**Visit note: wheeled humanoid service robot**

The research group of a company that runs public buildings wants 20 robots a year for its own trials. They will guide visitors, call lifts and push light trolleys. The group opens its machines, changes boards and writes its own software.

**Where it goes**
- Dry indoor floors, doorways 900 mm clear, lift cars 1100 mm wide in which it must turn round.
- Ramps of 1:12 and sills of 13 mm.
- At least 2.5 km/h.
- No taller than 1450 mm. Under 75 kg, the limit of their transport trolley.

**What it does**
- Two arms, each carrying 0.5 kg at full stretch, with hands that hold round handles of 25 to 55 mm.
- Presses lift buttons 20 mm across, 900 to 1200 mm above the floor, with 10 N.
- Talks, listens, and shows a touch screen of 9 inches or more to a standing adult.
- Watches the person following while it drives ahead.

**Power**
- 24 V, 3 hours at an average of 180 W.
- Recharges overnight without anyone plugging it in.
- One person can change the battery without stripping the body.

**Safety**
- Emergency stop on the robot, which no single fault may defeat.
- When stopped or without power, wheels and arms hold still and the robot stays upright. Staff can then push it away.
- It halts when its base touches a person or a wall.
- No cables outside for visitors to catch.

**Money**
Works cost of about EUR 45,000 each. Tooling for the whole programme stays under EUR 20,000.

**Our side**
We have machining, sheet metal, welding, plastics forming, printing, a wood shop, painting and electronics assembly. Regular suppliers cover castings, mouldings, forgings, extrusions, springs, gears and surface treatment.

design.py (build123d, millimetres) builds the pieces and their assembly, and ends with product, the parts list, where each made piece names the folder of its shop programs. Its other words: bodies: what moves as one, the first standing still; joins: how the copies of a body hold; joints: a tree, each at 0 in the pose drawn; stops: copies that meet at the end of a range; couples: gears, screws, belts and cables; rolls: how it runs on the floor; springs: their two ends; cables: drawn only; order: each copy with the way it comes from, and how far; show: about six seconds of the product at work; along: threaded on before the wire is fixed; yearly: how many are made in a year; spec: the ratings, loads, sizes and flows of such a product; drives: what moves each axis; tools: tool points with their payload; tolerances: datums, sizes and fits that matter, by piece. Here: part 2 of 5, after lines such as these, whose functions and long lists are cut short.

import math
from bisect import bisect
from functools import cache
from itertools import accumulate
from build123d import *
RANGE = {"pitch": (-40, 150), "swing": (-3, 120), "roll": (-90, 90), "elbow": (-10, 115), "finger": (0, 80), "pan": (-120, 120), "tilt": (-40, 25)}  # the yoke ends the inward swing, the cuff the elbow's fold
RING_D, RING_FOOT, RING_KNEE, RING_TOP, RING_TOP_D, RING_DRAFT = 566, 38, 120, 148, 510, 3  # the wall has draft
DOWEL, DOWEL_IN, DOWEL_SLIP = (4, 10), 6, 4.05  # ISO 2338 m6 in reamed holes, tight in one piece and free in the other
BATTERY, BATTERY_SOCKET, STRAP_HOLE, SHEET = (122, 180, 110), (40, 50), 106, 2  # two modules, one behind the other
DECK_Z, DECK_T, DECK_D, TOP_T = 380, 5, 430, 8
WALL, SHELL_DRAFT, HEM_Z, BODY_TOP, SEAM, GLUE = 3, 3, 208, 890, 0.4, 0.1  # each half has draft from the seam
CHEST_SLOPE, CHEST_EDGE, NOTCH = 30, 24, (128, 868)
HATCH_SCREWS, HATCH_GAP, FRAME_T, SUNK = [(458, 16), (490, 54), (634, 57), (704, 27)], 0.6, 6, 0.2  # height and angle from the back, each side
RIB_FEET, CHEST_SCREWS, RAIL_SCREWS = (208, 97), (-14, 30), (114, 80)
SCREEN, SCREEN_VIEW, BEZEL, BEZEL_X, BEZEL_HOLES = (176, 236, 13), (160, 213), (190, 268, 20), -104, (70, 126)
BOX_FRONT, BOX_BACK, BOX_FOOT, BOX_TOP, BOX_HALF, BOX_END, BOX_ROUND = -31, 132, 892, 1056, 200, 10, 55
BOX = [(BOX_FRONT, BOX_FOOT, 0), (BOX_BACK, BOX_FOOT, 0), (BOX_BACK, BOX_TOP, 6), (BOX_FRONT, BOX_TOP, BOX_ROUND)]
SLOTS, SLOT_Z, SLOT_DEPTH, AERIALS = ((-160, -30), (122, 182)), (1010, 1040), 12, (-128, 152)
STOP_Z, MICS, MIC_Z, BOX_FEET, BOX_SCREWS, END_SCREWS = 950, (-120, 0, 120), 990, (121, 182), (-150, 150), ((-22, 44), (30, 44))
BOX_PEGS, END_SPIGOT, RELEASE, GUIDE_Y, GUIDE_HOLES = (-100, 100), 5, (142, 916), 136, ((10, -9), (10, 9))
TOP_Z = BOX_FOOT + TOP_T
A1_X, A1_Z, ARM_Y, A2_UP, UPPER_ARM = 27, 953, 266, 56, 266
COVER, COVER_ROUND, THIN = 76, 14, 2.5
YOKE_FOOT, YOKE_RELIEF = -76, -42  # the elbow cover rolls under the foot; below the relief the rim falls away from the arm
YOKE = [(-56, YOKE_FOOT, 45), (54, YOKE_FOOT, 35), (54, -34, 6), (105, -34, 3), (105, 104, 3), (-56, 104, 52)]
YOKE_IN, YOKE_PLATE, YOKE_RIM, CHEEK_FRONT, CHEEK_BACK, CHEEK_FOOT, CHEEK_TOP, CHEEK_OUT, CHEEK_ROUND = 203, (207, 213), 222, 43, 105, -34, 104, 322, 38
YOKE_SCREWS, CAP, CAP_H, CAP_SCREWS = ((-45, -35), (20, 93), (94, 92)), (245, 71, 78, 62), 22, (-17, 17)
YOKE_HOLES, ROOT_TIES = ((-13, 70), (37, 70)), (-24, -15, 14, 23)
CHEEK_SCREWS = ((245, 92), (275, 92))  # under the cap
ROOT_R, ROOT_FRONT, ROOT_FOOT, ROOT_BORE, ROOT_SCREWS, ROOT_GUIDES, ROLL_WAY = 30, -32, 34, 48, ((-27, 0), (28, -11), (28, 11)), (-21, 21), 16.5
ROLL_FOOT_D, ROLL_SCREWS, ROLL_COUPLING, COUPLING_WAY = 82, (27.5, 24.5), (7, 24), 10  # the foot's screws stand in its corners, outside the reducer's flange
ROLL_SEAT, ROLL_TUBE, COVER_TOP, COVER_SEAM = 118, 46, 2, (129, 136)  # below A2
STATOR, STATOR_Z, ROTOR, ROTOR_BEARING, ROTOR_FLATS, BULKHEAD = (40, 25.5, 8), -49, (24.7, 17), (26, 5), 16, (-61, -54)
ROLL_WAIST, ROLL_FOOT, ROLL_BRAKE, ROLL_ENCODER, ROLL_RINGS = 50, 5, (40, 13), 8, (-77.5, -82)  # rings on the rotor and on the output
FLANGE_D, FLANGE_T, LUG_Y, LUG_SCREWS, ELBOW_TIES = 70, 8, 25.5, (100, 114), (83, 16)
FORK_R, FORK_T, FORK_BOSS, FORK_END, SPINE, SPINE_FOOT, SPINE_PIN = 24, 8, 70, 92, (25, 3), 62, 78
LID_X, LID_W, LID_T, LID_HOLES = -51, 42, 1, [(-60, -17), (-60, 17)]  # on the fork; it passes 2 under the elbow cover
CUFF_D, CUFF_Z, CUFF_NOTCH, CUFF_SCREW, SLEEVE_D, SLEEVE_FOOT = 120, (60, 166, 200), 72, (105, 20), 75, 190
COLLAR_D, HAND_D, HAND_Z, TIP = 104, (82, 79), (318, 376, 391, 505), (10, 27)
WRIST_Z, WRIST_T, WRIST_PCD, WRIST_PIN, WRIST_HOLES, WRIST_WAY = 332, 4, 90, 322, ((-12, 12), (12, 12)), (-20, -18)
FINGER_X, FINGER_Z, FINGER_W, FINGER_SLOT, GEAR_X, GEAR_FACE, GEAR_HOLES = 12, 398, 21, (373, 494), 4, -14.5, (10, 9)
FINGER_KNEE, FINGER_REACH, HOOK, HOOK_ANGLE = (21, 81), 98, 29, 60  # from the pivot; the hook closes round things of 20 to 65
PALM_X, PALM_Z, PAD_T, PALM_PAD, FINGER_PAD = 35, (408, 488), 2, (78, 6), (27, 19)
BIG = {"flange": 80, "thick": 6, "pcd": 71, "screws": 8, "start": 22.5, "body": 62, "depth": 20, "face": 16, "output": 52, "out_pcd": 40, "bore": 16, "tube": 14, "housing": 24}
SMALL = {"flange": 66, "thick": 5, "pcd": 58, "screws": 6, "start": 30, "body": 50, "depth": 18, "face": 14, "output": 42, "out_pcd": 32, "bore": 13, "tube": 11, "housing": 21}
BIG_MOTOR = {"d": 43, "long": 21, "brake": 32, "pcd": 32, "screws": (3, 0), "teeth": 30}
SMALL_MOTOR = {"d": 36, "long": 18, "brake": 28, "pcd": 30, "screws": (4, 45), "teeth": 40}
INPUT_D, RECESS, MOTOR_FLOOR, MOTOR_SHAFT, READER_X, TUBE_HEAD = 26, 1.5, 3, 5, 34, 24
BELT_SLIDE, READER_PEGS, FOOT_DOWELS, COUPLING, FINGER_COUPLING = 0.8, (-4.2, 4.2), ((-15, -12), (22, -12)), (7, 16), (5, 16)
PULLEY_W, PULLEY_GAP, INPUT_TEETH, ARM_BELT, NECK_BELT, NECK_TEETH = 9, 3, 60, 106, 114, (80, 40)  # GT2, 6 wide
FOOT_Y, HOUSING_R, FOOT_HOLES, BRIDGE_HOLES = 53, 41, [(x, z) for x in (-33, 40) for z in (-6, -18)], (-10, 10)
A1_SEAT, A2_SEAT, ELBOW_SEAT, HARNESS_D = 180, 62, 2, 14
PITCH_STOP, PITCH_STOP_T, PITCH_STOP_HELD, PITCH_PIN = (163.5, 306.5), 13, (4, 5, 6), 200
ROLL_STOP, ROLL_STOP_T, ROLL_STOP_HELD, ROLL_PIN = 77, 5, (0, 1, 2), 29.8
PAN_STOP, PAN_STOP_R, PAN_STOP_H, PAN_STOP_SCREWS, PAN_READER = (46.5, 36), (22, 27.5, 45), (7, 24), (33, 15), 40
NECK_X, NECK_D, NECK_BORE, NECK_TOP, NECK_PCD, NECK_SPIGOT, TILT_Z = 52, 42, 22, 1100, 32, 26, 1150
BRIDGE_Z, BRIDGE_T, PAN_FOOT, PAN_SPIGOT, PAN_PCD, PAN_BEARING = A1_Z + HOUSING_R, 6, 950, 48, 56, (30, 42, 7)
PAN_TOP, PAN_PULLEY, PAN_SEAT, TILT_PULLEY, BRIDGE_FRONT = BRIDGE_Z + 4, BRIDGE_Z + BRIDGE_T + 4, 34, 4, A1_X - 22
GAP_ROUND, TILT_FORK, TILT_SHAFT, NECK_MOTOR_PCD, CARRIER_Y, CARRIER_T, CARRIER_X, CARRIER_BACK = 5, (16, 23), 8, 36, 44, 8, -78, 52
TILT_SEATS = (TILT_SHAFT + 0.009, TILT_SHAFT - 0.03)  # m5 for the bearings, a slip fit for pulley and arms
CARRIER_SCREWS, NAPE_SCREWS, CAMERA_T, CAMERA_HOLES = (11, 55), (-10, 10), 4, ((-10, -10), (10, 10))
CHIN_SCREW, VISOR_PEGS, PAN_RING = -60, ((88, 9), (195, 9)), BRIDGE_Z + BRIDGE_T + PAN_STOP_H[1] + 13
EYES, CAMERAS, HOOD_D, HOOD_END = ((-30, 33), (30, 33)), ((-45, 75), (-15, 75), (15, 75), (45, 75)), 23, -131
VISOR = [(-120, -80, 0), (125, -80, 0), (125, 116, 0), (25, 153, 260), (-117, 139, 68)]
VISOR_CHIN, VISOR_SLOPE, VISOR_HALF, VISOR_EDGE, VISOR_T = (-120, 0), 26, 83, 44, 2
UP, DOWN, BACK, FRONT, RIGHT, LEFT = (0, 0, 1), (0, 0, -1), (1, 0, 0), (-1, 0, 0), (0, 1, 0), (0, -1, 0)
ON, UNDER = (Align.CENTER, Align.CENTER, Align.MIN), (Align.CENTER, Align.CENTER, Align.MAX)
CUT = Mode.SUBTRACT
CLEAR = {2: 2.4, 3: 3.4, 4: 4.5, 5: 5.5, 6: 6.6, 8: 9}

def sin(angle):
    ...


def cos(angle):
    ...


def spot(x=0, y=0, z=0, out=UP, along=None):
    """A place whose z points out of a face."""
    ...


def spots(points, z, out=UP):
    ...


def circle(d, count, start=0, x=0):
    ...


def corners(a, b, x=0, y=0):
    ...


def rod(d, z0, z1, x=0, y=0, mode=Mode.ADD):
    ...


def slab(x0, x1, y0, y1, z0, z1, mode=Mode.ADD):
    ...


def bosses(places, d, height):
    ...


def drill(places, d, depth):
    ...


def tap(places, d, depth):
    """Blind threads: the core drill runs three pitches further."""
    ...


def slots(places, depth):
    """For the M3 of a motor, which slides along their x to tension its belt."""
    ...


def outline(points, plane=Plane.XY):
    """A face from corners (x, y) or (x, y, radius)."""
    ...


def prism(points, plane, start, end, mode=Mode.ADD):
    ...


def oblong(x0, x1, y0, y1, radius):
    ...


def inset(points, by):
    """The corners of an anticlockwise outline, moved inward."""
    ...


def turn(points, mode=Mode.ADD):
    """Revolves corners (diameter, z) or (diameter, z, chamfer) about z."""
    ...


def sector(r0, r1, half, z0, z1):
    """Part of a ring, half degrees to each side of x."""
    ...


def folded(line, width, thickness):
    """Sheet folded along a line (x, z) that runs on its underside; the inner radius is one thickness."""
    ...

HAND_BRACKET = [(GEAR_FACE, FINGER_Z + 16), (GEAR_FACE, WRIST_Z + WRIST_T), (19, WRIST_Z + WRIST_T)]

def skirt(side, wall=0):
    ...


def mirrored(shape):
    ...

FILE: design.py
def make_back_rail():
    """The grey strip in the notch under the shoulder box; it ties the rear shell to the deck."""
    with BuildPart() as rail:
        slab(RAIL_SCREWS[0] - 9, RING_D, -NOTCH[0] - 12, NOTCH[0] + 12, NOTCH[1] - 18, BOX_FOOT)
        add(skirt(1, WALL + GLUE), mode=Mode.INTERSECT)
        prism([(-NOTCH[0], NOTCH[1]), (NOTCH[0], NOTCH[1]), (NOTCH[0], TOP_Z), (-NOTCH[0], TOP_Z)], Plane.YZ, RAIL_SCREWS[0] + 7, RING_D, CUT)
        drill(spots([(RAIL_SCREWS[0], side * RAIL_SCREWS[1]) for side in (1, -1)], BOX_FOOT), 5, 10)
    return rail.part


def make_screen_bezel():
    with BuildPart() as bezel:
        prism(oblong(-BEZEL[0] / 2, BEZEL[0] / 2, -BEZEL[1] / 2, BEZEL[1] / 2, 16), Plane.XY, 0, BEZEL[2])
        fillet(bezel.faces().sort_by(Axis.Z)[-1].edges(), 5)
        slab(-SCREEN[0] / 2 - 0.3, SCREEN[0] / 2 + 0.3, -SCREEN[1] / 2 - 0.3, SCREEN[1] / 2 + 0.3, 0, SCREEN[2], CUT)
        with Locations((0, 0, SCREEN[2])):
            add(Solid.extrude_taper(Face.make_rect(*SCREEN_VIEW), (0, 0, BEZEL[2] - SCREEN[2] + 1), -35), mode=CUT)
        drill(spots(corners(*BEZEL_HOLES), 0, DOWN), 5, 9)
    return bezel.part


# ---- Shoulder box
def box_room():
    return [(x, z - 2 * WALL * (k < 2), r) for k, (x, z, r) in enumerate(inset(BOX, WALL))]


def bridge_screws():
    return [spot(BRIDGE_FRONT, y, BRIDGE_Z + BRIDGE_T / 2, FRONT) for y in BOX_SCREWS]


def release_place():
    return spot(BOX_FRONT, *RELEASE, FRONT)


@cache
def shoulder_box_skin():
    half = BOX_HALF - BOX_END
    with BuildPart() as box:
        prism(BOX, Plane.XZ, -half, half)
        prism(box_room(), Plane.XZ, -half, half, CUT)
        for y0, y1 in SLOTS:
            slab(BOX_BACK - SLOT_DEPTH - THIN, BOX_BACK - 1, y0 - THIN, y1 + THIN, SLOT_Z[0] - THIN, SLOT_Z[1] + THIN)
            prism(oblong(y0, y1, *SLOT_Z, 3), Plane.YZ, BOX_BACK - SLOT_DEPTH, BOX_BACK, CUT)
        drill([spot(BOX_BACK - SLOT_DEPTH, y, sum(SLOT_Z) / 2, BACK) for y in AERIALS], 5, THIN)
        for side in (1, -1):
            slab(BOX_FEET[0] - 6, BOX_BACK - 1, side * (BOX_FEET[1] - 6), side * (BOX_FEET[1] + 6), TOP_Z, TOP_Z + 10)
            drill([spot(BOX_FEET[0], side * BOX_FEET[1], TOP_Z, DOWN)], 4, 10)
        rod(NECK_D + 3, BOX_TOP - WALL, BOX_TOP, NECK_X, mode=CUT)
        drill([spot(BOX_FRONT, 0, STOP_Z, FRONT)], 22.4, WALL)  # IEC 60947-5-1 hole of 22
        drill([release_place()], 19.3, WALL)  # the key switch that frees the brakes
        drill([spot(BOX_FRONT, y, BOX_FOOT + TOP_T / 2, FRONT) for y in BOX_SCREWS], 4, WALL)
        mics = [spot(BOX_FRONT + WALL + 5, y, MIC_Z, BACK) for y in MICS]
        bosses(mics, 14, 6)
        drill(mics, 9.9, 5)
        drill(mics, 2.5, WALL + 5)
    return box.part


def box_pegs():
    return spots([(NECK_X - 9, y) for y in BOX_PEGS], BOX_TOP - WALL)


def make_front_shoulder_cover():
    """It lifts off with head and arms in place."""
    with BuildPart() as cover:
        add(shoulder_box_skin())
        split(bisect_by=Plane.YZ.offset(NECK_X - 0.15), keep=Keep.BOTTOM)
        bosses(box_pegs(), 8, THIN)
        deep = BRIDGE_FRONT - BOX_FRONT
        bosses([p * Pos(0, 0, deep - 1) for p in bridge_screws()], 11, deep - 1)
        drill([p * Pos(0, 0, deep + 1) for p in bridge_screws()], 4, deep + 1)
        drill([p * Pos(0, 0, deep + 1) for p in bridge_screws()], 6.5, deep - 3)
    return cover.part


def make_rear_shoulder_cover():
    with BuildPart() as cover:
        add(shoulder_box_skin())
        split(bisect_by=Plane.YZ.offset(NECK_X + 0.15), keep=Keep.TOP)
        under = BOX_TOP - WALL
        tongue = [(NECK_X - 18, under - 0.3), (NECK_X - 18, under - 0.3 - THIN), (NECK_X + 8, under - 0.3 - THIN), (NECK_X + 8, under + 1), (NECK_X + 0.5, under + 1), (NECK_X + 0.5, under - 0.3)]
        for start, end in ((30, BOX_HALF - 20), (20 - BOX_HALF, -30)):
            prism(tongue, Plane.XZ, start, end)
        drill(box_pegs(), 8.8, WALL)
    return cover.part


def end_screws():
    return [spot(A1_X + x, BOX_HALF, A1_Z - down, RIGHT) for x, down in END_SCREWS]


@cache
def make_right_box_end():
    with BuildPart() as end:
        prism(BOX, Plane.XZ, -BOX_HALF, BOX_END - BOX_HALF - 0.3)
        fillet([e for e in end.faces().sort_by(Axis.Y)[-1].edges() if e.center().Z > BOX_FOOT + 1], 2.5)
        prism(inset(BOX, WALL + 0.3), Plane.XZ, BOX_END - BOX_HALF - 0.3, BOX_END + END_SPIGOT - BOX_HALF)  # the covers lie on it
        slab(BOX_FRONT, BOX_BACK, 0, BOX_HALF - BOX_END + 0.3, BOX_FOOT, TOP_Z + 12, CUT)
        prism(inset(BOX, WALL + THIN), Plane.XZ, THIN - BOX_HALF, 0, CUT)
        bosses(end_screws(), 11, BOX_HALF - A1_SEAT)
        drill(end_screws(), CLEAR[3], BOX_HALF - A1_SEAT)
        drill(end_screws(), 6.5, BOX_HALF - A1_SEAT - 4)
        drill([spot(A1_X, BOX_HALF, A1_Z, RIGHT)], BIG["flange"] + 2, THIN)
    return end.part


def make_left_box_end():
    return mirrored(make_right_box_end())


# ---- Joints of the arm. A drive has its reducer's seat on z = 0, the output up, the motor toward +x
def belt_span(teeth, big, small):
    """Distance between the axes at which a GT2 belt of so many teeth lies taut."""
    r1, r2, span = big / math.pi, small / math.pi, teeth / 2
    for _ in range(8):
        a = math.asin((r1 - r2) / span)
        span = (2 * teeth - r1 * (math.pi + 2 * a) - r2 * (math.pi - 2 * a)) / (2 * math.cos(a))
    return span


def motor_x(motor):
    return belt_span(ARM_BELT, INPUT_TEETH, motor["teeth"])


def motor_holes(motor, x=0):
    return circle(motor["pcd"], *motor["screws"], x)


def flange_holes(unit):
    return circle(unit["pcd"], unit["screws"], unit["start"])


def output_holes(unit):
    return circle(unit["out_pcd"], unit["screws"], unit["start"])


def reader_seat(place, depth):
    """One screw holds an encoder's reader, and two pegs aim it."""
    tap([place], 3, depth)
    drill([place * Pos(0, y) for y in READER_PEGS], 2, 2.5)


def foot_dowels(side=1):
    return [spot(x, side * FOOT_Y, z, (0, side, 0)) for x, z in FOOT_DOWELS]


def drive_seats(unit, motor):
    """What a housing offers its reducer, motor and output encoder."""
    back = -unit["housing"]
    turn([(0, 0), (unit["body"] + 1, 0), (unit["body"], -0.5), (unit["body"], back), (0, back)], CUT)
    tap(spots(flange_holes(unit), 0), 3, 8)
    rod(motor["d"] + 2, back + MOTOR_FLOOR, 0, motor_x(motor), mode=CUT)
    rod(12, back, 0, motor_x(motor), mode=CUT)
    slots(spots(motor_holes(motor, motor_x(motor)), back, DOWN), MOTOR_FLOOR)
    reader_seat(spot(READER_X, 0, back, DOWN), 7)


@cache
def make_right_shoulder_housing():
    """The same for pitch and swing."""
    back = -BIG["housing"]
    with BuildPart() as housing:
        prism([(-HOUSING_R, FOOT_Y, 2), (-HOUSING_R, -HOUSING_R, 28), (22, -HOUSING_R, 25), (85, -22, 20), (85, 20, 18), (50, FOOT_Y, 6)], Plane.XY, back, 0)
        drive_seats(BIG, BIG_MOTOR)
        tap([spot(x, FOOT_Y, z, RIGHT) for x, z in FOOT_HOLES], 4, 11)
        tap([spot(x, -HOUSING_R, back + 7, LEFT) for x in BRIDGE_HOLES], 3, 7)
        tap(spots(END_SCREWS, 0), 3, 8)
        tap(spots([(A2_UP - z, ARM_Y - y) for y, z in CHEEK_SCREWS], back, DOWN), 3, 7)
        drill(foot_dowels(), DOWEL[0], DOWEL_IN + 1)
    return housing.part


def make_left_shoulder_housing():
    return mirrored(make_right_shoulder_housing())


def cable_tube(unit, end):
    """Lines the spinning bore of a reducer, and turns with its output."""
    with BuildPart() as tube:
        d, top = unit["tube"], unit["face"]
        turn([(d - 2, end, 0.5), (d, end, 0.2), (d, top - 3), (TUBE_HEAD - 0.06, top - 3, 0.4), (TUBE_HEAD - 0.06, top), (d - 2, top, 1)])
    return tube.part


def ring_z(unit):
    return -unit["housing"] - PULLEY_GAP - PULLEY_W - 4


def make_shoulder_tube():
    return cable_tube(BIG, ring_z(BIG))


def make_elbow_tube():
    return cable_tube(SMALL, ring_z(SMALL))


def make_roll_tube():
    return cable_tube(SMALL, ROLL_RINGS[1] - 1.5)


def make_yoke_hub():
    """Joins the pitch output to the yoke plate."""
    with BuildPart() as hub:
        face, seat = A1_SEAT + BIG["face"], YOKE_PLATE[0]
        turn([(HARNESS_D, face), (BIG["output"], face), (BIG["output"], face - RECESS, 0.4), (BIG["output"] + 8, face - RECESS, 0.4), (BIG["output"] + 8, seat, 0.5),
              (29.96, seat), (29.96, seat + 4, 0.5), (26, seat + 4), (26, face + 4), (HARNESS_D, face + 4, 0.5)])
        drill(spots(output_holes(BIG), seat), CLEAR[3], seat - face)
        tap([pitch_pin()], 5, 9.5)
    return hub.part


def pitch_pin():
    return spot(BIG["output"] / 2 + 4, 0, PITCH_PIN, BACK)


def make_pitch_stop():
    """Lies on the reducer's flange, under three of its screws."""
    start, end = PITCH_STOP
    with BuildPart() as stop:
        revolve(outline(oblong(BIG["body"] / 2 + 0.4, BIG["flange"] / 2, -PITCH_STOP_T / 2, PITCH_STOP_T / 2, 0), Plane.XY.rotated((0, start, 0))), Axis.Y, end - start)
        drill([spot(x, PITCH_STOP_T / 2, -z, RIGHT) for x, z in (flange_holes(BIG)[k] for k in PITCH_STOP_HELD)], CLEAR[3], PITCH_STOP_T)
    return stop.part


def yoke_dowels():
    return [spot(A2_SEAT - z, (YOKE_PLATE[1] - YOKE_PLATE[0]) / 2, A2_UP - x, RIGHT) for x, z in FOOT_DOWELS]


def make_yoke_plate():
    t = YOKE_PLATE[1] - YOKE_PLATE[0]
    with BuildPart() as plate:
        prism([(x, z, max(r, 3)) for x, z, r in inset(YOKE, 3.5)], Plane.XZ, -t / 2, t / 2)
        drill([spot(0, t / 2, 0, RIGHT)], 30, t)
        drill([spot(x, t / 2, z, RIGHT) for x, z in output_holes(BIG) + list(YOKE_SCREWS)], CLEAR[3], t)
        drill([spot(A2_SEAT - z, t / 2, A2_UP - x, RIGHT) for x, z in FOOT_HOLES], CLEAR[4], t)
        drill(yoke_dowels(), DOWEL_SLIP, t)
        drill([spot(x, t / 2, z, RIGHT) for x, z in YOKE_HOLES], CLEAR[4], t)
    return plate.part


CHEEK = [(YOKE_IN, CHEEK_FOOT, 0), (CHEEK_OUT, CHEEK_FOOT, 6), (CHEEK_OUT, CHEEK_TOP, CHEEK_ROUND), (YOKE_IN, CHEEK_TOP, 0)]


def cap_screws():
    return [spot(CHEEK_BACK, CAP[0] + y, CAP[1] + CAP[3] / 2 - 7, BACK) for y in CAP_SCREWS]


def cheek_screws():
    return [spot(CHEEK_BACK, y, z, BACK) for y, z in CHEEK_SCREWS]


@cache
def yoke_skin():
    with BuildPart() as cheek:
        prism(CHEEK, Plane.YZ, CHEEK_FRONT, CHEEK_BACK)
        fillet([e for end in (0, -1) for e in cheek.faces().sort_by(Axis.X)[end].edges() if e.center().Y > YOKE_IN + 1], 3)
    with BuildPart() as cover:
        prism(YOKE, Plane.XZ, -YOKE_RIM, -YOKE_IN)
        fillet(cover.faces().sort_by(Axis.Y)[-1].edges(), 2)
        split(bisect_by=Plane(origin=(0, YOKE_RIM, YOKE_RELIEF), z_dir=Vector(RIGHT).rotate(Axis.X, RANGE["swing"][0])), keep=Keep.BOTTOM)  # parallel to the arm when it is swung in
        prism(inset(YOKE, 10), Plane.XZ, -YOKE_RIM, -YOKE_IN, CUT)
        add(cheek.part)
        prism([(y - 2 * THIN * (k in (0, 3)), z, r) for k, (y, z, r) in enumerate(inset(CHEEK, THIN))], Plane.YZ, CHEEK_FRONT + THIN, CHEEK_BACK - THIN, CUT)
        pads = [spot(x, YOKE_PLATE[1], z, LEFT) for x, z in YOKE_SCREWS]
        bosses(pads, 10, YOKE_RIM - YOKE_PLATE[1])
        slab(YOKE_SCREWS[2][0], CHEEK_BACK - 1, YOKE_PLATE[1], YOKE_RIM, YOKE_SCREWS[2][1], CHEEK_TOP - 1)
        prism(inset(YOKE, WALL), Plane.XZ, -YOKE_PLATE[1], -YOKE_IN, CUT)
        drill(pads, 4, 7)
        bosses(cap_screws(), 10, 9)
        drill(cap_screws(), 4, 9)
        drill([spot(CHEEK_FRONT, ARM_Y, A2_UP, FRONT)], 2 * ROOT_R + 3, THIN)
        prism(oblong(CAP[0] - CAP[2] / 2 + 10, CAP[0] + CAP[2] / 2 - 4, CAP[1] - CAP[3] / 2 + 4, CAP[1] + CAP[3] / 2 - 14, 6), Plane.YZ, CHEEK_BACK - THIN, CHEEK_BACK, CUT)
        slab(CHEEK_FRONT - 1, CHEEK_FRONT + THIN, YOKE_PLATE[1], YOKE_RIM + 6, -23, -7, CUT)  # the harness enters the cheek
    return cover.part


def yoke_parting(gap, end):
    """What lies inboard of the seam between rim and cheek."""
    half = ROOT_R + 1.4 + gap
    with BuildPart() as inboard:
        slab(YOKE[0][0] - 1, CHEEK_BACK + 1, YOKE_IN - 1, YOKE_RIM + gap, YOKE_FOOT - 1, CHEEK_TOP + 1)
        slab(CHEEK_FRONT - 1, CHEEK_FRONT + THIN + 1, YOKE_IN, end, A2_UP - half, A2_UP + half)
    return inboard.part


@cache
def make_right_yoke_cover():
    with BuildPart() as cover:
        add(yoke_skin())
        add(yoke_parting(0, ARM_Y - 15), mode=Mode.INTERSECT)
        floor = CHEEK_FOOT + THIN
        prism([(YOKE_RIM - 6, floor - 1), (YOKE_RIM, floor - 1), (YOKE_RIM, floor + 0.3), (YOKE_RIM + 6, floor + 0.3), (YOKE_RIM + 6, floor + 2.3), (YOKE_RIM - 6, floor + 2.3)],
              Plane.YZ, CHEEK_FRONT + THIN + 0.3, CHEEK_BACK - THIN - 0.3)  # a lip for the cheek cover
    return cover.part


def make_left_yoke_cover():
    return mirrored(make_right_yoke_cover())


@cache
def make_right_cheek_cover():
    """It comes off with the arm in place, and bares the swing drive's belt and motor."""
    deep = CHEEK_BACK - A2_SEAT - BIG["housing"]
    with BuildPart() as cover:
        add(yoke_skin())
        add(yoke_parting(0.3, ARM_Y), mode=CUT)
        bosses(cheek_screws(), 9, deep)
        drill(cheek_screws(), CLEAR[3], deep)
    return cover.part


def make_left_cheek_cover():
    return mirrored(make_right_cheek_cover())


def make_cable_cap():
    shape = oblong(-CAP[3] / 2, CAP[3] / 2, -CAP[2] / 2, CAP[2] / 2, 12)
    screws = spots([(CAP[3] / 2 - 7, y) for y in CAP_SCREWS], CAP_H)
    with BuildPart() as cap:
        prism(shape, Plane.XY, 0, CAP_H)
        fillet(cap.faces().sort_by(Axis.Z)[-1].edges(), 3)
        prism(inset(shape, 2), Plane.XY, 0, CAP_H - 2, CUT)
        bosses([p * Pos(0, 0, -1) for p in screws], 10.5, CAP_H - 1)
        drill(screws, CLEAR[3], CAP_H)
        drill(screws, 6.5, CAP_H - 4)
    return cap.part


# The arm root and its plate lie along A2: z points to the cheek, x down the arm
ROOT = [(-ROOT_R, -ROOT_R, ROOT_R - 0.5), (ROOT_FOOT, -ROOT_R, 2), (ROOT_FOOT, ROOT_R, 2), (-ROOT_R, ROOT_R, ROOT_R - 0.5)]
ROOT_FACE = A2_SEAT - BIG["face"]
ROOT_FLOOR = ROOT_FACE - 8


def make_arm_root():
    with BuildPart() as root:
        prism(ROOT, Plane.XY, ROOT_FRONT, ROOT_FACE - 6)
        rod(2 * ROOT_R - 2, ROOT_FACE - 6, ROOT_FACE + RECESS)
        rod(BIG["output"], ROOT_FACE, ROOT_FACE + RECESS, mode=CUT)
        rod(ROOT_BORE, ROOT_FRONT, ROOT_FLOOR, mode=CUT)
        drill([spot(z=ROOT_FACE)], HARNESS_D, 8)
        drill(spots(output_holes(BIG), ROOT_FACE), CLEAR[3], 8)
        tap(spots(ROOT_SCREWS, ROOT_FRONT, DOWN), 3, 8)
        foot = spot(ROOT_FOOT, 0, 0, BACK)
        drill([foot], ROLL_TUBE, RECESS + 0.3)  # the roll housing seats on its flange alone
        drill([foot], 16, ROOT_FOOT - 15)
        tap([spot(ROOT_FOOT, y, z, BACK) for z, y in corners(*ROLL_SCREWS)], 4, 12.5)
        drill([spot(ROOT_FOOT, 0, ROLL_WAY, BACK)], COUPLING_WAY, ROOT_FOOT - 15)  # the roll drive's socket passes freely, and is plugged in the bore
        drill([Rot(0, 0, angle) * spot(ROOT_R + 1, 0, z, BACK) for angle in (-140, 140) for z in ROOT_TIES], 3.5, 9)  # for the harness's ties
        for side in (1, -1):
            with BuildSketch(Plane.XZ.offset(side * ROOT_R)):  # a window on the harness
                with Locations((-8, 8)):
                    SlotOverall(34, 9, rotation=90)
            extrude(amount=-side * 14, mode=CUT)
    return root.part


def make_root_plate():
    with BuildPart() as plate:
        prism([(x, y, max(r, 4)) for x, y, r in ROOT], Plane.XY, 0, 1.5)
        drill(spots(ROOT_SCREWS, 1.5), CLEAR[3], 1.5)
    return plate.part


ROLL_END, COVER_SCREW = ROOT_FOOT - RECESS - ROLL_SEAT, 6


def brake_holes():
    return circle(2 * ROLL_WAY, 3)


def make_roll_housing():
    """Reducer and frameless motor lie before its bulkhead, which holds the rotor's bearing."""
    (back, front), foot, d = BULKHEAD, ROLL_END + RECESS, SMALL["flange"]
    seat, shoulder = ROTOR_BEARING[0] - 0.005, front - ROTOR_BEARING[1]  # K6
    with BuildPart() as housing:
        turn([(SMALL["body"], 0, 0.5), (d, 0, 0.5), (d, -12), (56, -12), (56, -23), (ROLL_WAIST, -23), (ROLL_WAIST, foot + ROLL_FOOT), (ROLL_FOOT_D, foot + ROLL_FOOT), (ROLL_FOOT_D, foot, 0.5),
              (ROLL_TUBE - 0.04, foot), (ROLL_TUBE - 0.04, ROLL_END, 0.3), (ROLL_BRAKE[0] + 2.5, ROLL_END, 0.3), (ROLL_BRAKE[0] + 2.5, back), (23.5, back), (23.5, shoulder), (seat, shoulder), (seat, front, 0.3),
              (STATOR[0] - 2, front), (STATOR[0] - 2, STATOR_Z), (STATOR[0] + 0.05, STATOR_Z), (STATOR[0] + 0.05, -SMALL["depth"] - 1, 1), (SMALL["body"], -SMALL["depth"] - 1)])
        tap(spots(flange_holes(SMALL), 0), 3, 8)
        for side in (1, -1):  # the foot is flush with the arm root
            slab(side * ROOT_FRONT, -side * ROLL_FOOT_D, -ROLL_FOOT_D, ROLL_FOOT_D, foot, foot + ROLL_FOOT, CUT)
            slab(-ROLL_FOOT_D, ROLL_FOOT_D, side * ROOT_R, side * ROLL_FOOT_D, foot, foot + ROLL_FOOT, CUT)
        drill(spots(corners(*ROLL_SCREWS), foot, DOWN), CLEAR[4], ROLL_FOOT)
        drill(spots(brake_holes(), back, DOWN), 3, front - back)
        drill([spot(-ROLL_WAY, 0, back, DOWN)], 3.5, front - back)  # the motor's leads
        drill([spot(side * d / 2, 0, -COVER_SCREW, (side, 0, 0)) for side in (1, -1)], 3, 9)
    return housing.part


ROTOR_SET = -SMALL["housing"] - PULLEY_GAP - PULLEY_W / 2


def make_rotor_shaft():
    """Carries the magnets between the roll reducer's input and a bearing of its own, and the brake's disc on two flats."""
    with BuildPart() as shaft:
        end = ROTOR_SET - PULLEY_W / 2
        turn([(INPUT_D, -22, 0.5), (34, -22, 0.5), (34, end - 3, 0.5), (21, end - 3), (21, STATOR_Z + STATOR[2] + 1), (ROTOR[1] - 0.02, STATOR_Z + STATOR[2] + 1),
              (ROTOR[1] - 0.02, ROLL_RINGS[0] - 0.5, 0.4), (SMALL["bore"], ROLL_RINGS[0] - 0.5), (SMALL["bore"], end), (INPUT_D, end)])
        drill([spot(-17, 0, ROTOR_SET, FRONT)], 3, 5)
        for side in (1, -1):
            slab(-ROTOR[1], ROTOR[1], side * ROTOR_FLATS / 2, side * ROTOR[1], ROLL_RINGS[0] - 0.5, BULKHEAD[0], CUT)
    return shaft.part


def make_roll_stop():
    """Lies on the reducer's flange, under three of its screws."""
    with BuildPart() as stop:
        sector(SMALL["body"] / 2 + 0.3, SMALL["flange"] / 2, ROLL_STOP, 0, ROLL_STOP_T)
        drill(spots([(y, -x) for x, y in (flange_holes(SMALL)[k] for k in ROLL_STOP_HELD)], ROLL_STOP_T), CLEAR[3], ROLL_STOP_T)
    return stop.part


def cover_screws():
    """In front of and behind the upper arm, into the roll housing."""
    return [spot(side * COVER / 2, 0, COVER_SCREW - ROLL_SEAT, (side, 0, 0)) for side in (1, -1)]


def countersunk(places, depth):
    """For ISO 10642 M3; the head lies just under the face."""
    drill([p * Pos(0, 0, 1) for p in places], CLEAR[3], depth + 2)
    drill([p * Pos(0, 0, 1) for p in places], 7, 1 + SUNK)
    with Locations(*(p * Pos(0, 0, -SUNK) for p in places)):
        Cone(1.5, 3.5, 2, align=UNDER, mode=CUT)


def make_upper_arm_cover():
    square = oblong(-COVER / 2, COVER / 2, -COVER / 2, COVER / 2, COVER_ROUND)
    with BuildPart() as cover:
        prism(square, Plane.XY, -COVER_SEAM[0], COVER_TOP)
        chamfer(cover.edges().group_by(Axis.Z)[0] + cover.edges().group_by(Axis.Z)[-1], 0.8)
        prism(inset(square, THIN), Plane.XY, -COVER_SEAM[0], COVER_TOP, CUT)
        slab(0, COVER, -ROOT_R - 0.5, ROOT_R + 0.5, -ROOT_FOOT - 0.5, COVER_TOP, CUT)
        bosses([spot(x, side * (COVER / 2 - 1), 8 - ROOT_FOOT, (0, side, 0)) for side in (1, -1) for x in ROOT_GUIDES], 10, COVER / 2 - ROOT_R - 1.3)
        bosses([p * Pos(0, 0, -1) for p in cover_screws()], 11, (COVER - SMALL["flange"]) / 2 - 1.05)
        countersunk(cover_screws(), (COVER - SMALL["flange"]) / 2)
    return cover.part


# The roll flange has z down the arm from the roll seat, and x toward the elbow's output
LUG_TOP, LUG_DOWEL = UPPER_ARM - ROLL_SEAT, sum(LUG_SCREWS) / 2


def lug_dowels():
    return [spot(ELBOW_SEAT, side * LUG_Y, LUG_TOP - LUG_DOWEL, FRONT) for side in (1, -1)]


def make_roll_flange():
    """Joins the roll output to the elbow housing."""
    face = SMALL["face"]
    with BuildPart() as flange:
        rod(FLANGE_D, face - RECESS, face + FLANGE_T)
        rod(SMALL["output"], face - RECESS, face, mode=CUT)
        for side in (1, -1):
            prism(oblong(ELBOW_SEAT, ELBOW_SEAT + 12, side * (LUG_Y - 5.5), side * (LUG_Y + 5.5), 2), Plane.XY, face + FLANGE_T, LUG_TOP - LUG_SCREWS[0] + 6)
            drill([spot(ELBOW_SEAT, side * LUG_Y, LUG_TOP - x, FRONT) for x in LUG_SCREWS], 4, 12)
        drill(lug_dowels(), DOWEL[0], 12)
        drill([spot(z=face + FLANGE_T)], HARNESS_D, FLANGE_T)
        drill([spot(ROLL_PIN, 0, face + FLANGE_T)], 5, FLANGE_T + RECESS)
        drill(spots(output_holes(SMALL), face + FLANGE_T), CLEAR[3], FLANGE_T)
    return flange.part


def elbow_dowels():
    return spots([(LUG_DOWEL, side * LUG_Y) for side in (1, -1)], 0)


def make_elbow_housing():
    """Holds the reducer and the motor of the elbow."""
    back, top, r = -SMALL["housing"], LUG_SCREWS[1] + 7, SMALL["flange"] / 2
    half = [(-r, r, r - 0.5), (18, r, 20), (38, 24, 12), (84, 24, 8), (93, 31, 4), (top, 31, 2), (top, 18, 2), (93, 18, 8)]
    with BuildPart() as housing:
        prism(half + [(x, -y, radius) for x, y, radius in half[::-1]], Plane.XY, back, 0)
        drive_seats(SMALL, SMALL_MOTOR)
        drill(spots([(x, side * LUG_Y) for x in LUG_SCREWS for side in (1, -1)], 0), CLEAR[4], -back)
        drill(elbow_dowels(), DOWEL_SLIP, -back)
        drill(spots([(ELBOW_TIES[0], side * ELBOW_TIES[1]) for side in (1, -1)], 0), CLEAR[3], -back)
    return housing.part


# The elbow's covers and fork have z inward from the arm's middle, and x up the arm
ELBOW_FACE = ELBOW_SEAT + SMALL["face"]
ELBOW_SPLIT = ELBOW_FACE - 2.5


@cache
def elbow_body(wall=0):
    r, top = COVER / 2 - wall, UPPER_ARM - COVER_SEAM[1]
    with BuildPart() as body:
        with BuildSketch(Plane.XY.offset(-r)):
            Circle(r)
            Rectangle(top + wall, 2 * r, align=(Align.MIN, Align.CENTER))
        extrude(amount=2 * r)
        fillet([e for k in (0, -1) for e in body.edges().group_by(Axis.Z)[k] if e.center().X < top - 1], COVER_ROUND - wall)
    return body.part


def elbow_ties(z, out):
    return spots([(ELBOW_TIES[0], side * ELBOW_TIES[1]) for side in (1, -1)], z, out)


def make_outer_elbow_cover():
    seat = ELBOW_SEAT - SMALL["housing"]
    with BuildPart() as cover:
        add(elbow_body())
        add(elbow_body(THIN), mode=CUT)
        split(bisect_by=Plane.XY.offset(ELBOW_SPLIT), keep=Keep.BOTTOM)
        bosses(elbow_ties(seat, UP), 9, seat + COVER / 2 - 1)
        drill(elbow_ties(seat, UP), 4, 9)
    return cover.part


def make_inner_elbow_cover():
    with BuildPart() as cover:
        add(elbow_body())
        add(elbow_body(THIN), mode=CUT)
        split(bisect_by=Plane.XY.offset(ELBOW_SPLIT + 0.3), keep=Keep.TOP)
        slab(-COVER, 47, -COVER, COVER, 0, COVER / 2 - 4, CUT)  # the fork and the hand's lead swing here
        bosses(elbow_ties(COVER / 2 - 1, UP), 10.5, COVER / 2 - 1 - ELBOW_SEAT)
        drill(elbow_ties(COVER / 2, UP), CLEAR[3], COVER / 2)
        drill(elbow_ties(COVER / 2, UP), 6.5, COVER / 2 - ELBOW_SEAT - 4)
    return cover.part


FORK_TOP = ELBOW_FACE + FORK_T


def make_forearm_fork():
    with BuildPart() as fork:
        prism([(FORK_R, -FORK_R, FORK_R - 0.5), (FORK_R, FORK_R, FORK_R - 0.5), (-FORK_END, FORK_R, 8), (-FORK_END, -FORK_R, 8)], Plane.XY, ELBOW_FACE - RECESS, FORK_TOP)
        prism([(FORK_R - FORK_BOSS, -FORK_R, FORK_R - 0.5), (FORK_R - FORK_BOSS, FORK_R, FORK_R - 0.5), (-FORK_END, FORK_R, 8), (-FORK_END, -FORK_R, 8)], Plane.XY, -21, ELBOW_FACE - RECESS)
        rod(SMALL["output"], ELBOW_FACE - RECESS, ELBOW_FACE, mode=CUT)
        drill(spots(output_holes(SMALL), FORK_TOP), CLEAR[3], FORK_T)
        drill([spot(-FORK_END, 0, 0, FRONT)], SPINE[0] + 0.2, FORK_END - SPINE_FOOT)
        drill([spot(-SPINE_PIN, 0, FORK_TOP)], CLEAR[4], FORK_TOP)
        drill([spot(-SPINE_PIN, 0, -21, DOWN)], 4, 21)
        tap(spots(LID_HOLES, FORK_TOP), 3, 8)
    return fork.part


LEAD_LID = [(-22, 0), (-11, 0), (-11, 7), (11, 7), (11, 0), (22, 0)]


def make_lead_lid():
    """Covers the hand's lead from under the elbow cover into the cuff. Its x lies across the fork."""
    with BuildPart() as lid:
        folded(LEAD_LID, LID_W, LID_T)
        drill(spots([(y, LID_X - x) for x, y in LID_HOLES], LID_T), CLEAR[3], LID_T)
    return lid.part


# ---- Forearm and hand: z runs from the elbow to the tip, x to the front
def cuff_screws():
    return [spot(18 * cos(a), 18 * sin(a), CUFF_SCREW[0], (cos(a), sin(a), 0)) for a in (-CUFF_SCREW[1], CUFF_SCREW[1])]


def make_spine():
    """The tube that carries the hand."""
    with BuildPart() as spine:
        rod(SPINE[0], SPINE_FOOT, WRIST_Z - 3)
        rod(SPINE[0] - 2 * SPINE[1], SPINE_FOOT, WRIST_Z - 3, mode=CUT)
        drill([spot(0, SPINE[0], SPINE_PIN, RIGHT)], 4.1, 2 * SPINE[0])
        drill([spot(SPINE[0], 0, WRIST_PIN, BACK)], 4.1, SPINE[0])
        drill(cuff_screws(), 3, 12)
    return spine.part


def cuff_line(wall=0):
    start, knee, end = CUFF_Z
    line = inset([(0, start - wall), (CUFF_D / 2, start - wall), (CUFF_D / 2, knee + 6, 26), (SLEEVE_D / 2 + 1.5, end, 4), (0, end)], wall)
    return [(0, start), *line[1:4], (0, line[4][1])]


def make_cuff():
    z = CUFF_SCREW[0]
    with BuildPart() as cuff:
        revolve(outline(cuff_line(), Plane.XZ), Axis.Z)
        revolve(outline(cuff_line(THIN), Plane.XZ), Axis.Z, mode=CUT)
        rod(SLEEVE_D + 5, SLEEVE_FOOT - 3, CUFF_Z[2] - 2)
        rod(SLEEVE_D + 0.4, SLEEVE_FOOT, CUFF_Z[2], mode=CUT)
        rod(SLEEVE_D - 2 * THIN, SLEEVE_FOOT - 3, SLEEVE_FOOT, mode=CUT)
        rod(35, z - 12, z + 12)
        with Locations((0, 0, z)), PolarLocations(0, 3, 60):
            Box(CUFF_D / 2 - 1, 3, 24, align=(Align.MIN, Align.CENTER, Align.CENTER))
        bosses(cuff_screws(), 9, 4)
        rod(SPINE[0] + 0.3, z - 12, z + 12, mode=CUT)
        drill(cuff_screws(), CLEAR[3], 8)
        drill([p * Pos(0, 0, CUFF_D / 2) for p in cuff_screws()], 6.5, 25)
        prism(oblong(-COVER / 2 - 2, COVER / 2 + 2, 0, CUFF_NOTCH, 6), Plane.YZ, 0, CUFF_D, CUT)  # clears the upper arm
    return cuff.part


def make_sleeve():
    with BuildPart() as sleeve:
        rod(SLEEVE_D, SLEEVE_FOOT, WRIST_Z - 0.2)
        rod(SLEEVE_D - 2 * THIN, SLEEVE_FOOT, WRIST_Z, mode=CUT)
        drill([spot(SLEEVE_D / 2, 0, WRIST_PIN, BACK)], 8, 6)  # under the collar
    return sleeve.part


def make_wrist_flange():
    bore, top = SPINE[0] - 2 * SPINE[1], WRIST_Z + WRIST_T
    with BuildPart() as flange:
        turn([(0, WRIST_PIN - 12), (bore - 0.2, WRIST_PIN - 12, 1), (bore - 0.2, WRIST_Z - 3), (SLEEVE_D - 2 * THIN - 0.4, WRIST_Z - 3, 0.5), (SLEEVE_D - 2 * THIN - 0.4, WRIST_Z),
              (COLLAR_D - 2 * THIN - 0.6, WRIST_Z, 0.5), (COLLAR_D - 2 * THIN - 0.6, top, 0.5), (0, top)])
        drill(spots(circle(WRIST_PCD, 3, 60), top), CLEAR[3], WRIST_T)
        drill(spots(hand_foot_holes(), top), 3, WRIST_T + 3)
        drill([spot(*WRIST_WAY, top)], FINGER_COUPLING[0] + 0.1, WRIST_T + 3)  # the motor's socket
        drill([spot(bore / 2, 0, WRIST_PIN, BACK)], 4, bore)
    return flange.part


def hand_foot_holes():
    return [(GEAR_X + x, y) for x, y in WRIST_HOLES]


def gear_holes():
    return corners(*GEAR_HOLES)

def make_hand_bracket():
    """Its x lies across the hand."""
    with BuildPart() as bracket:
        folded(HAND_BRACKET, 36, SHEET)
        drill(spots([(y, -x) for x, y in WRIST_HOLES], WRIST_Z + WRIST_T + SHEET), CLEAR[3], SHEET)
        drill([spot(GEAR_FACE, GEAR_X - FINGER_X, FINGER_Z, FRONT)], 10, SHEET)
        drill([spot(GEAR_FACE, y, FINGER_Z + z, FRONT) for y, z in gear_holes()], CLEAR[3], SHEET)
    return bracket.part


def hand_line(wall=0):
    start, knee, neck, end = HAND_Z
    line = inset([(0, start - wall), (COLLAR_D / 2, start - wall), (COLLAR_D / 2, knee + 2, 10), (HAND_D[0] / 2, neck, 5), (HAND_D[1] / 2, end, 14), (0, end)], wall)
    return [(0, start), *line[1:5], (0, line[5][1])]


def make_hand_housing():
    slot, top = FINGER_W / 2 + 2, WRIST_Z + WRIST_T
    with BuildPart() as room:
        revolve(outline(hand_line(THIN), Plane.XZ), Axis.Z)
        slab(PALM_X - THIN, COLLAR_D, -COLLAR_D, COLLAR_D, PALM_Z[0] - THIN, PALM_Z[1] + THIN, CUT)
        slab(PALM_X - 9, COLLAR_D, -slot - THIN, slot + THIN, PALM_Z[0] - THIN, PALM_Z[1] + THIN, CUT)  # a rib behind each pad
        for x, y in circle(WRIST_PCD + 1, 3, 60):
            rod(10, top, HAND_Z[2], x, y, CUT)
        rod(16, HAND_Z[3] - 4, HAND_Z[3], mode=CUT)
    with BuildPart() as hand:
        revolve(outline(hand_line(), Plane.XZ), Axis.Z)
        add(room.part, mode=CUT)
        slab(FINGER_X, COLLAR_D, -slot, slot, *FINGER_SLOT, CUT)
        slab(PALM_X, COLLAR_D, -COLLAR_D, COLLAR_D, *PALM_Z, CUT)  # the palm
        drill(spots(circle(WRIST_PCD, 3, 60), top, DOWN), 4, 9)
        drill([spot(z=HAND_Z[3])], CLEAR[4], 4)
    return hand.part


def finger_pads():
    """On the finger's face and on its hook, 1.5 from the knee between them."""
    knee, along = Pos(FINGER_X + FINGER_KNEE[0], 0, FINGER_Z + FINGER_KNEE[1]), FINGER_PAD[0] / 2 + 1.5
    return [knee * spot(z=-along, out=FRONT, along=UP), knee * Rot(0, -HOOK_ANGLE, 0) * spot(z=along, out=FRONT, along=UP)]


def make_finger():
    """Shut, it lies flush in the hand with its hook inside."""
    reach, inner, knee = HAND_D[0] / 2 - FINGER_X, FINGER_X + FINGER_KNEE[0], FINGER_Z + FINGER_KNEE[1]
    tip = (inner - HOOK * sin(HOOK_ANGLE), knee + HOOK * cos(HOOK_ANGLE))
    with BuildPart() as finger:
        with BuildSketch(Plane.XZ):
            with Locations((FINGER_X, FINGER_Z)):
                Circle(reach)
            Polygon((FINGER_X, FINGER_Z - 10), (COLLAR_D, FINGER_Z - 42), (COLLAR_D, FINGER_Z + 20), (FINGER_X, FINGER_Z + 10), align=None, mode=Mode.INTERSECT)
            Polygon((FINGER_X, FINGER_Z), (COLLAR_D, FINGER_Z), (COLLAR_D, HAND_Z[3]), (tip[0], HAND_Z[3]), tip, (inner, knee), (inner, FINGER_Z + 45), (FINGER_X - 5, FINGER_Z + 8), align=None)
            with Locations((FINGER_X, FINGER_Z)):
                Circle(FINGER_REACH, mode=Mode.INTERSECT)
                Circle(11)
        extrude(amount=FINGER_W / 2, both=True)
        revolve(outline(hand_line(), Plane.XZ), Axis.Z, mode=Mode.INTERSECT)
        with BuildSketch(Plane.XZ):  # the shaft and its flat
            with Locations((FINGER_X, FINGER_Z)):
                Circle(4.1)
            with Locations((FINGER_X - 3.1, FINGER_Z)):
                Rectangle(4, 10, align=(Align.MAX, Align.CENTER), mode=CUT)
        extrude(amount=FINGER_W, both=True, mode=CUT)
        slab(FINGER_X - 12, FINGER_X - 9, -FINGER_W, FINGER_W, FINGER_Z - 12, FINGER_Z + 12, CUT)
        drill([spot(FINGER_X - 9, 0, FINGER_Z, FRONT)], 4, 4)
        drill([spot(FINGER_X - 9, 0, FINGER_Z, FRONT)], 3.2, 8)
    return finger.part


def rubber_pad(length, width):
    with BuildPart() as pad:
        prism(oblong(-length / 2, length / 2, -width / 2, width / 2, 2), Plane.XY, 0, PAD_T)
    return pad.part


def make_palm_pad():
    """One stands proud on each side of the finger's slot."""
    return rubber_pad(*PALM_PAD)


def make_finger_pad():
    """Lines the finger and its hook."""
    return rubber_pad(*FINGER_PAD)


def make_pressing_tip():
    with BuildPart() as tip:
        turn([(0, 0), (TIP[0], 0, 0.3), (TIP[0], TIP[1], 2), (0, TIP[1])])
        tap([spot(out=DOWN)], 4, 9)
    return tip.part


# ---- Neck and head
def neck_span():
    return belt_span(NECK_BELT, *NECK_TEETH)


def neck_holes():
    return corners(NECK_PCD / 2 * cos(30), NECK_PCD / 2 * sin(30))


def neck_motor_holes(x=0):
    """In the corners of its flange, where a key passes pulley and belt."""
    return circle(NECK_MOTOR_PCD, 4, 45, x)


def bridge_holes():
    return [(A1_X + x, side * (A1_SEAT - BIG["housing"] + 7)) for side in (1, -1) for x in BRIDGE_HOLES]


def make_neck_bridge():
    """Spans the two pitch housings, and carries the pan drive."""
    top, end = BRIDGE_Z + BRIDGE_T, A1_SEAT - 8
    half = [(BOX_BACK - 7, 22, 10), (84, 60, 30), (A1_X + 22, end, 6), (BRIDGE_FRONT, end, 6)]
    with BuildPart() as bridge:
        prism(half + [(x, -y, r) for x, y, r in half[::-1]], Plane.XY, BRIDGE_Z, top)
        drill([spot(NECK_X, 0, top)], PAN_SPIGOT + 0.4, BRIDGE_T)
        drill([spot(NECK_X + neck_span(), 0, top)], 10, BRIDGE_T)
        drill(spots(bridge_holes() + circle(PAN_PCD, 4, 45, NECK_X), top), CLEAR[3], BRIDGE_T)
        slots(spots(neck_motor_holes(NECK_X + neck_span()), top), BRIDGE_T)
        drill(spots([(NECK_X - x, y) for x, y in pan_stop_holes()], top), 4, BRIDGE_T)
        tap(bridge_screws(), 3, 8)
    return bridge.part


def pan_stop_holes():
    return [(PAN_STOP_SCREWS[0], side * PAN_STOP_SCREWS[1]) for side in (1, -1)]


def make_pan_stop():
    """Stands on the bridge and reaches over the pulley."""
    lip, foot, outer = PAN_STOP_R
    with BuildPart() as stop:
        sector(lip, outer, PAN_STOP[0], 0, PAN_STOP_H[0])
        sector(foot, outer, PAN_STOP[1], *PAN_STOP_H)
        drill(spots(pan_stop_holes(), PAN_STOP_H[1]), CLEAR[4], PAN_STOP_H[1])
        reader_seat(spot(PAN_READER, 0, 0, DOWN), 8)
    return stop.part


def pan_pin():
    return spot(NECK_D / 2, 0, BRIDGE_Z + BRIDGE_T + PAN_STOP_H[1] - PAN_STOP_H[0] / 2, BACK)


def make_pan_housing():
    """Holds the two neck bearings."""
    outer, wide = PAN_BEARING[1] - 0.02, PAN_BEARING[2]  # N7
    with BuildPart() as housing:
        turn([(outer, PAN_FOOT, 0.5), (PAN_SPIGOT + 2, PAN_FOOT, 0.5), (PAN_SPIGOT + 2, BRIDGE_Z - 8), (PAN_PCD + 8, BRIDGE_Z - 8, 0.5), (PAN_PCD + 8, BRIDGE_Z, 0.5), (PAN_SPIGOT, BRIDGE_Z),
              (PAN_SPIGOT, PAN_TOP, 0.5), (outer, PAN_TOP, 0.5), (outer, PAN_TOP - wide), (outer - 3, PAN_TOP - wide), (outer - 3, PAN_FOOT + wide), (outer, PAN_FOOT + wide)])
        drill(spots(circle(PAN_PCD, 4, 45), BRIDGE_Z), 3, 8)
    return housing.part


def make_neck():
    journal, collar = PAN_BEARING[0], PAN_PULLEY + PULLEY_W
    with BuildPart() as neck:
        turn([(NECK_BORE, PAN_FOOT - 5, 1), (journal, PAN_FOOT - 5, 0.5), (journal, PAN_TOP), (PAN_SEAT - 0.04, PAN_TOP), (PAN_SEAT - 0.04, collar), (NECK_D, collar, 0.5),
              (NECK_D, PAN_RING - 4), (NECK_D + 2, PAN_RING - 4), (NECK_D + 2, PAN_RING), (NECK_D, PAN_RING), (NECK_D, NECK_TOP, 0.5),  # a shoulder for the encoder's ring
              (NECK_SPIGOT - 0.04, NECK_TOP), (NECK_SPIGOT - 0.04, NECK_TOP + 4, 0.5), (NECK_BORE, NECK_TOP + 4)])
        turn([(28.6, PAN_FOOT - 1.6), (journal + 2, PAN_FOOT - 1.6), (journal + 2, PAN_FOOT), (28.6, PAN_FOOT)], CUT)  # DIN 471 groove
        tap(spots(neck_holes(), NECK_TOP), 3, 8)
        drill([pan_pin()], 4, NECK_D / 2)
    return neck.part


def make_tilt_fork():
    """Stands on the neck, with the tilt shaft and its motor."""
    foot, (inner, outer) = NECK_TOP - TILT_Z, TILT_FORK
    with BuildPart() as fork:
        prism([(-NECK_D / 2, foot, 2), (NECK_D / 2, foot, 2), (NECK_D / 2, foot + 12, 8), (17, foot + 24, 30), (17, neck_span() + 18, 4), (-17, neck_span() + 18, 4), (-17, foot + 24, 30), (-NECK_D / 2, foot + 12, 8)], Plane.XZ, -outer, outer)
        prism(oblong(-inner, inner, foot + 10, 100, GAP_ROUND), Plane.YZ, -NECK_D, NECK_D, CUT)
        drill([spot(0, outer, 0, RIGHT)], 16, 2 * outer)  # two F688
        drill([spot(0, outer, neck_span(), RIGHT)], 10, outer)
        slab(-NECK_D, NECK_D, -outer, 0, 18, 100, CUT)  # the left cheek ends under the motor
        slots([spot(0, outer, neck_span(), RIGHT, UP) * p for p in spots(neck_motor_holes(), 0)], outer)
        reader_seat(spot(0, -outer, -READER_X, LEFT, DOWN), outer - inner + 1)
        drill([spot(z=foot, out=DOWN)], NECK_SPIGOT, 12)
        drill(spots(neck_holes(), foot, DOWN), CLEAR[3], 10)
    return fork.part


def make_tilt_shaft():
    """Clips locate it."""
    end, clip = CARRIER_Y + CARRIER_T / 2, TILT_FORK[1] + 1
    with BuildPart() as shaft:
        seat, slip = TILT_SEATS
        turn([(0, -end), (slip, -end, 0.5), (slip, -clip - 0.5), (seat, -clip - 0.5), (seat, clip + 0.5), (slip, clip + 0.5), (slip, end, 0.5), (0, end)])
        for side in (1, -1):  # DIN 6799 grooves
            turn([(7, side * clip), (10, side * clip), (10, side * (clip + 1)), (7, side * (clip + 1))], CUT)
        drill([spot(TILT_SHAFT / 2, 0, side * CARRIER_Y, BACK) for side in (1, -1)], 3, TILT_SHAFT + 1)
        with BuildSketch(Plane.YZ.offset(1 - TILT_SHAFT / 2)):  # the seat of the pulley's set screw
            with Locations((0, TILT_FORK[1] + TILT_PULLEY + PULLEY_W / 2)):
                SlotOverall(8, 4, rotation=90)
        extrude(amount=-2, mode=CUT)
    return shaft.part


def make_carrier_arm():
    """Carries the camera plate in front and a head shell behind."""
    with BuildPart() as arm:
        prism([(CARRIER_X, 0, 1), (CHIN_SCREW + 12, 0, 20), (-12, -12, 12), (CARRIER_BACK - 18, -12, 8), (CARRIER_BACK - 12, -16, 3), (CARRIER_BACK, -16, 1), (CARRIER_BACK, 16, 1), (CARRIER_BACK - 12, 16, 3),
               (CARRIER_BACK - 18, 12, 8), (-15, 12, 20), (CARRIER_X + 12, 61, 6), (CARRIER_X, 61, 1)], Plane.XZ, -CARRIER_T / 2, CARRIER_T / 2)
        drill([spot(0, CARRIER_T / 2, 0, RIGHT)], TILT_SHAFT, CARRIER_T)
        drill([spot(-50, CARRIER_T / 2, 23, RIGHT)], 24, CARRIER_T)
        drill([spot(z=-12, out=DOWN)], CLEAR[3], 24)
        tap([spot(CARRIER_X, 0, z, FRONT) for z in CARRIER_SCREWS] + [spot(CARRIER_BACK, 0, z, BACK) for z in NAPE_SCREWS] + [spot(CHIN_SCREW, 0, 0, DOWN)], 3, 8)
    return arm.part


def make_camera_plate():
    """Its x runs across the head, its y up, its z back."""
    with BuildPart() as plate:
        prism(oblong(-60, 60, 4, 91, 6), Plane.XY, 0, CAMERA_T)
        drill(spots(EYES + CAMERAS, CAMERA_T), 10, CAMERA_T)
        drill(spots([(y + dy, z + dz) for y, z in EYES + CAMERAS for dy, dz in CAMERA_HOLES], CAMERA_T), 2, CAMERA_T)
        drill(spots([(side * CARRIER_Y, z) for side in (1, -1) for z in CARRIER_SCREWS], CAMERA_T), CLEAR[3], CAMERA_T)
    return plate.part


HOOD_START = CARRIER_X - CAMERA_T - 25
HOOD_L = HOOD_START - HOOD_END


def make_lens_hood():
    """Bonded into the visor, 3 clear of its lens."""
    with BuildPart() as hood:
        turn([(HOOD_D - 3, 0, 0.5), (HOOD_D + 0.9, 0, 0.5), (HOOD_D + 0.9, HOOD_L - 10), (HOOD_D + 9, HOOD_L - 10, 0.5), (HOOD_D + 9, HOOD_L, 2), (HOOD_D - 3, HOOD_L, 2)])
    return hood.part


VISOR_PLANE = Plane((VISOR_CHIN[0], 0, VISOR_CHIN[1]), x_dir=(cos(VISOR_SLOPE), 0, sin(VISOR_SLOPE)), z_dir=(-sin(VISOR_SLOPE), 0, cos(VISOR_SLOPE)))


@cache
def visor_body(wall=0, past=0):
    """Face and crown as one dome; its rim lies on z = 0, and past it for the forming tool."""
    line = [VISOR_PLANE.to_local_coords(Vector(x, 0, z)) for x, z, _ in VISOR]
    shape = [(p.X, p.Z, r) for p, (_, _, r) in zip(line, VISOR)]
    nape = (shape[2][0] + (shape[2][0] - shape[3][0]) * 0.8, shape[2][1] + (shape[2][1] - shape[3][1]) * 0.8, 0)
    shape = inset([shape[0], (nape[0], shape[0][1] - 30, 0), nape, *shape[3:]], wall)
    half = VISOR_HALF - wall
    with BuildPart() as dome:
        prism(shape, Plane.XZ, -2 * half, 2 * half)
        for side in (1, -1):
            split(bisect_by=Plane((0, side * half, 0), z_dir=(0, side * cos(SHELL_DRAFT), sin(SHELL_DRAFT))), keep=Keep.BOTTOM)
        fillet([e for e in dome.edges() if abs(e.center().Y) > half / 2 and e.bounding_box().max.Z > 0], VISOR_EDGE - wall)
        split(bisect_by=Plane.XY.offset(-past), keep=Keep.TOP)
    return dome.part


def eye_places():
    return [spot(CARRIER_X - CAMERA_T, y, z, FRONT, UP) for y, z in EYES]


def visor_pegs(sides=(1, -1)):
    return [spot(x, side * (VISOR_HALF + 2), z, (0, side, 0)) for side in sides for x, z in VISOR_PEGS]


def make_visor():
    with BuildPart() as visor:
        add(visor_body())
        add(visor_body(VISOR_T, 1), mode=CUT)
        split(bisect_by=Plane.YZ.offset(visor.part.bounding_box().max.X - 1.5), keep=Keep.BOTTOM)
        drill([Location(VISOR_PLANE).inverse() * p * Pos(0, 0, 60) for p in eye_places()], HOOD_D + 1, 60)
        drill(visor_pegs(), 6, 8)
    return visor.part
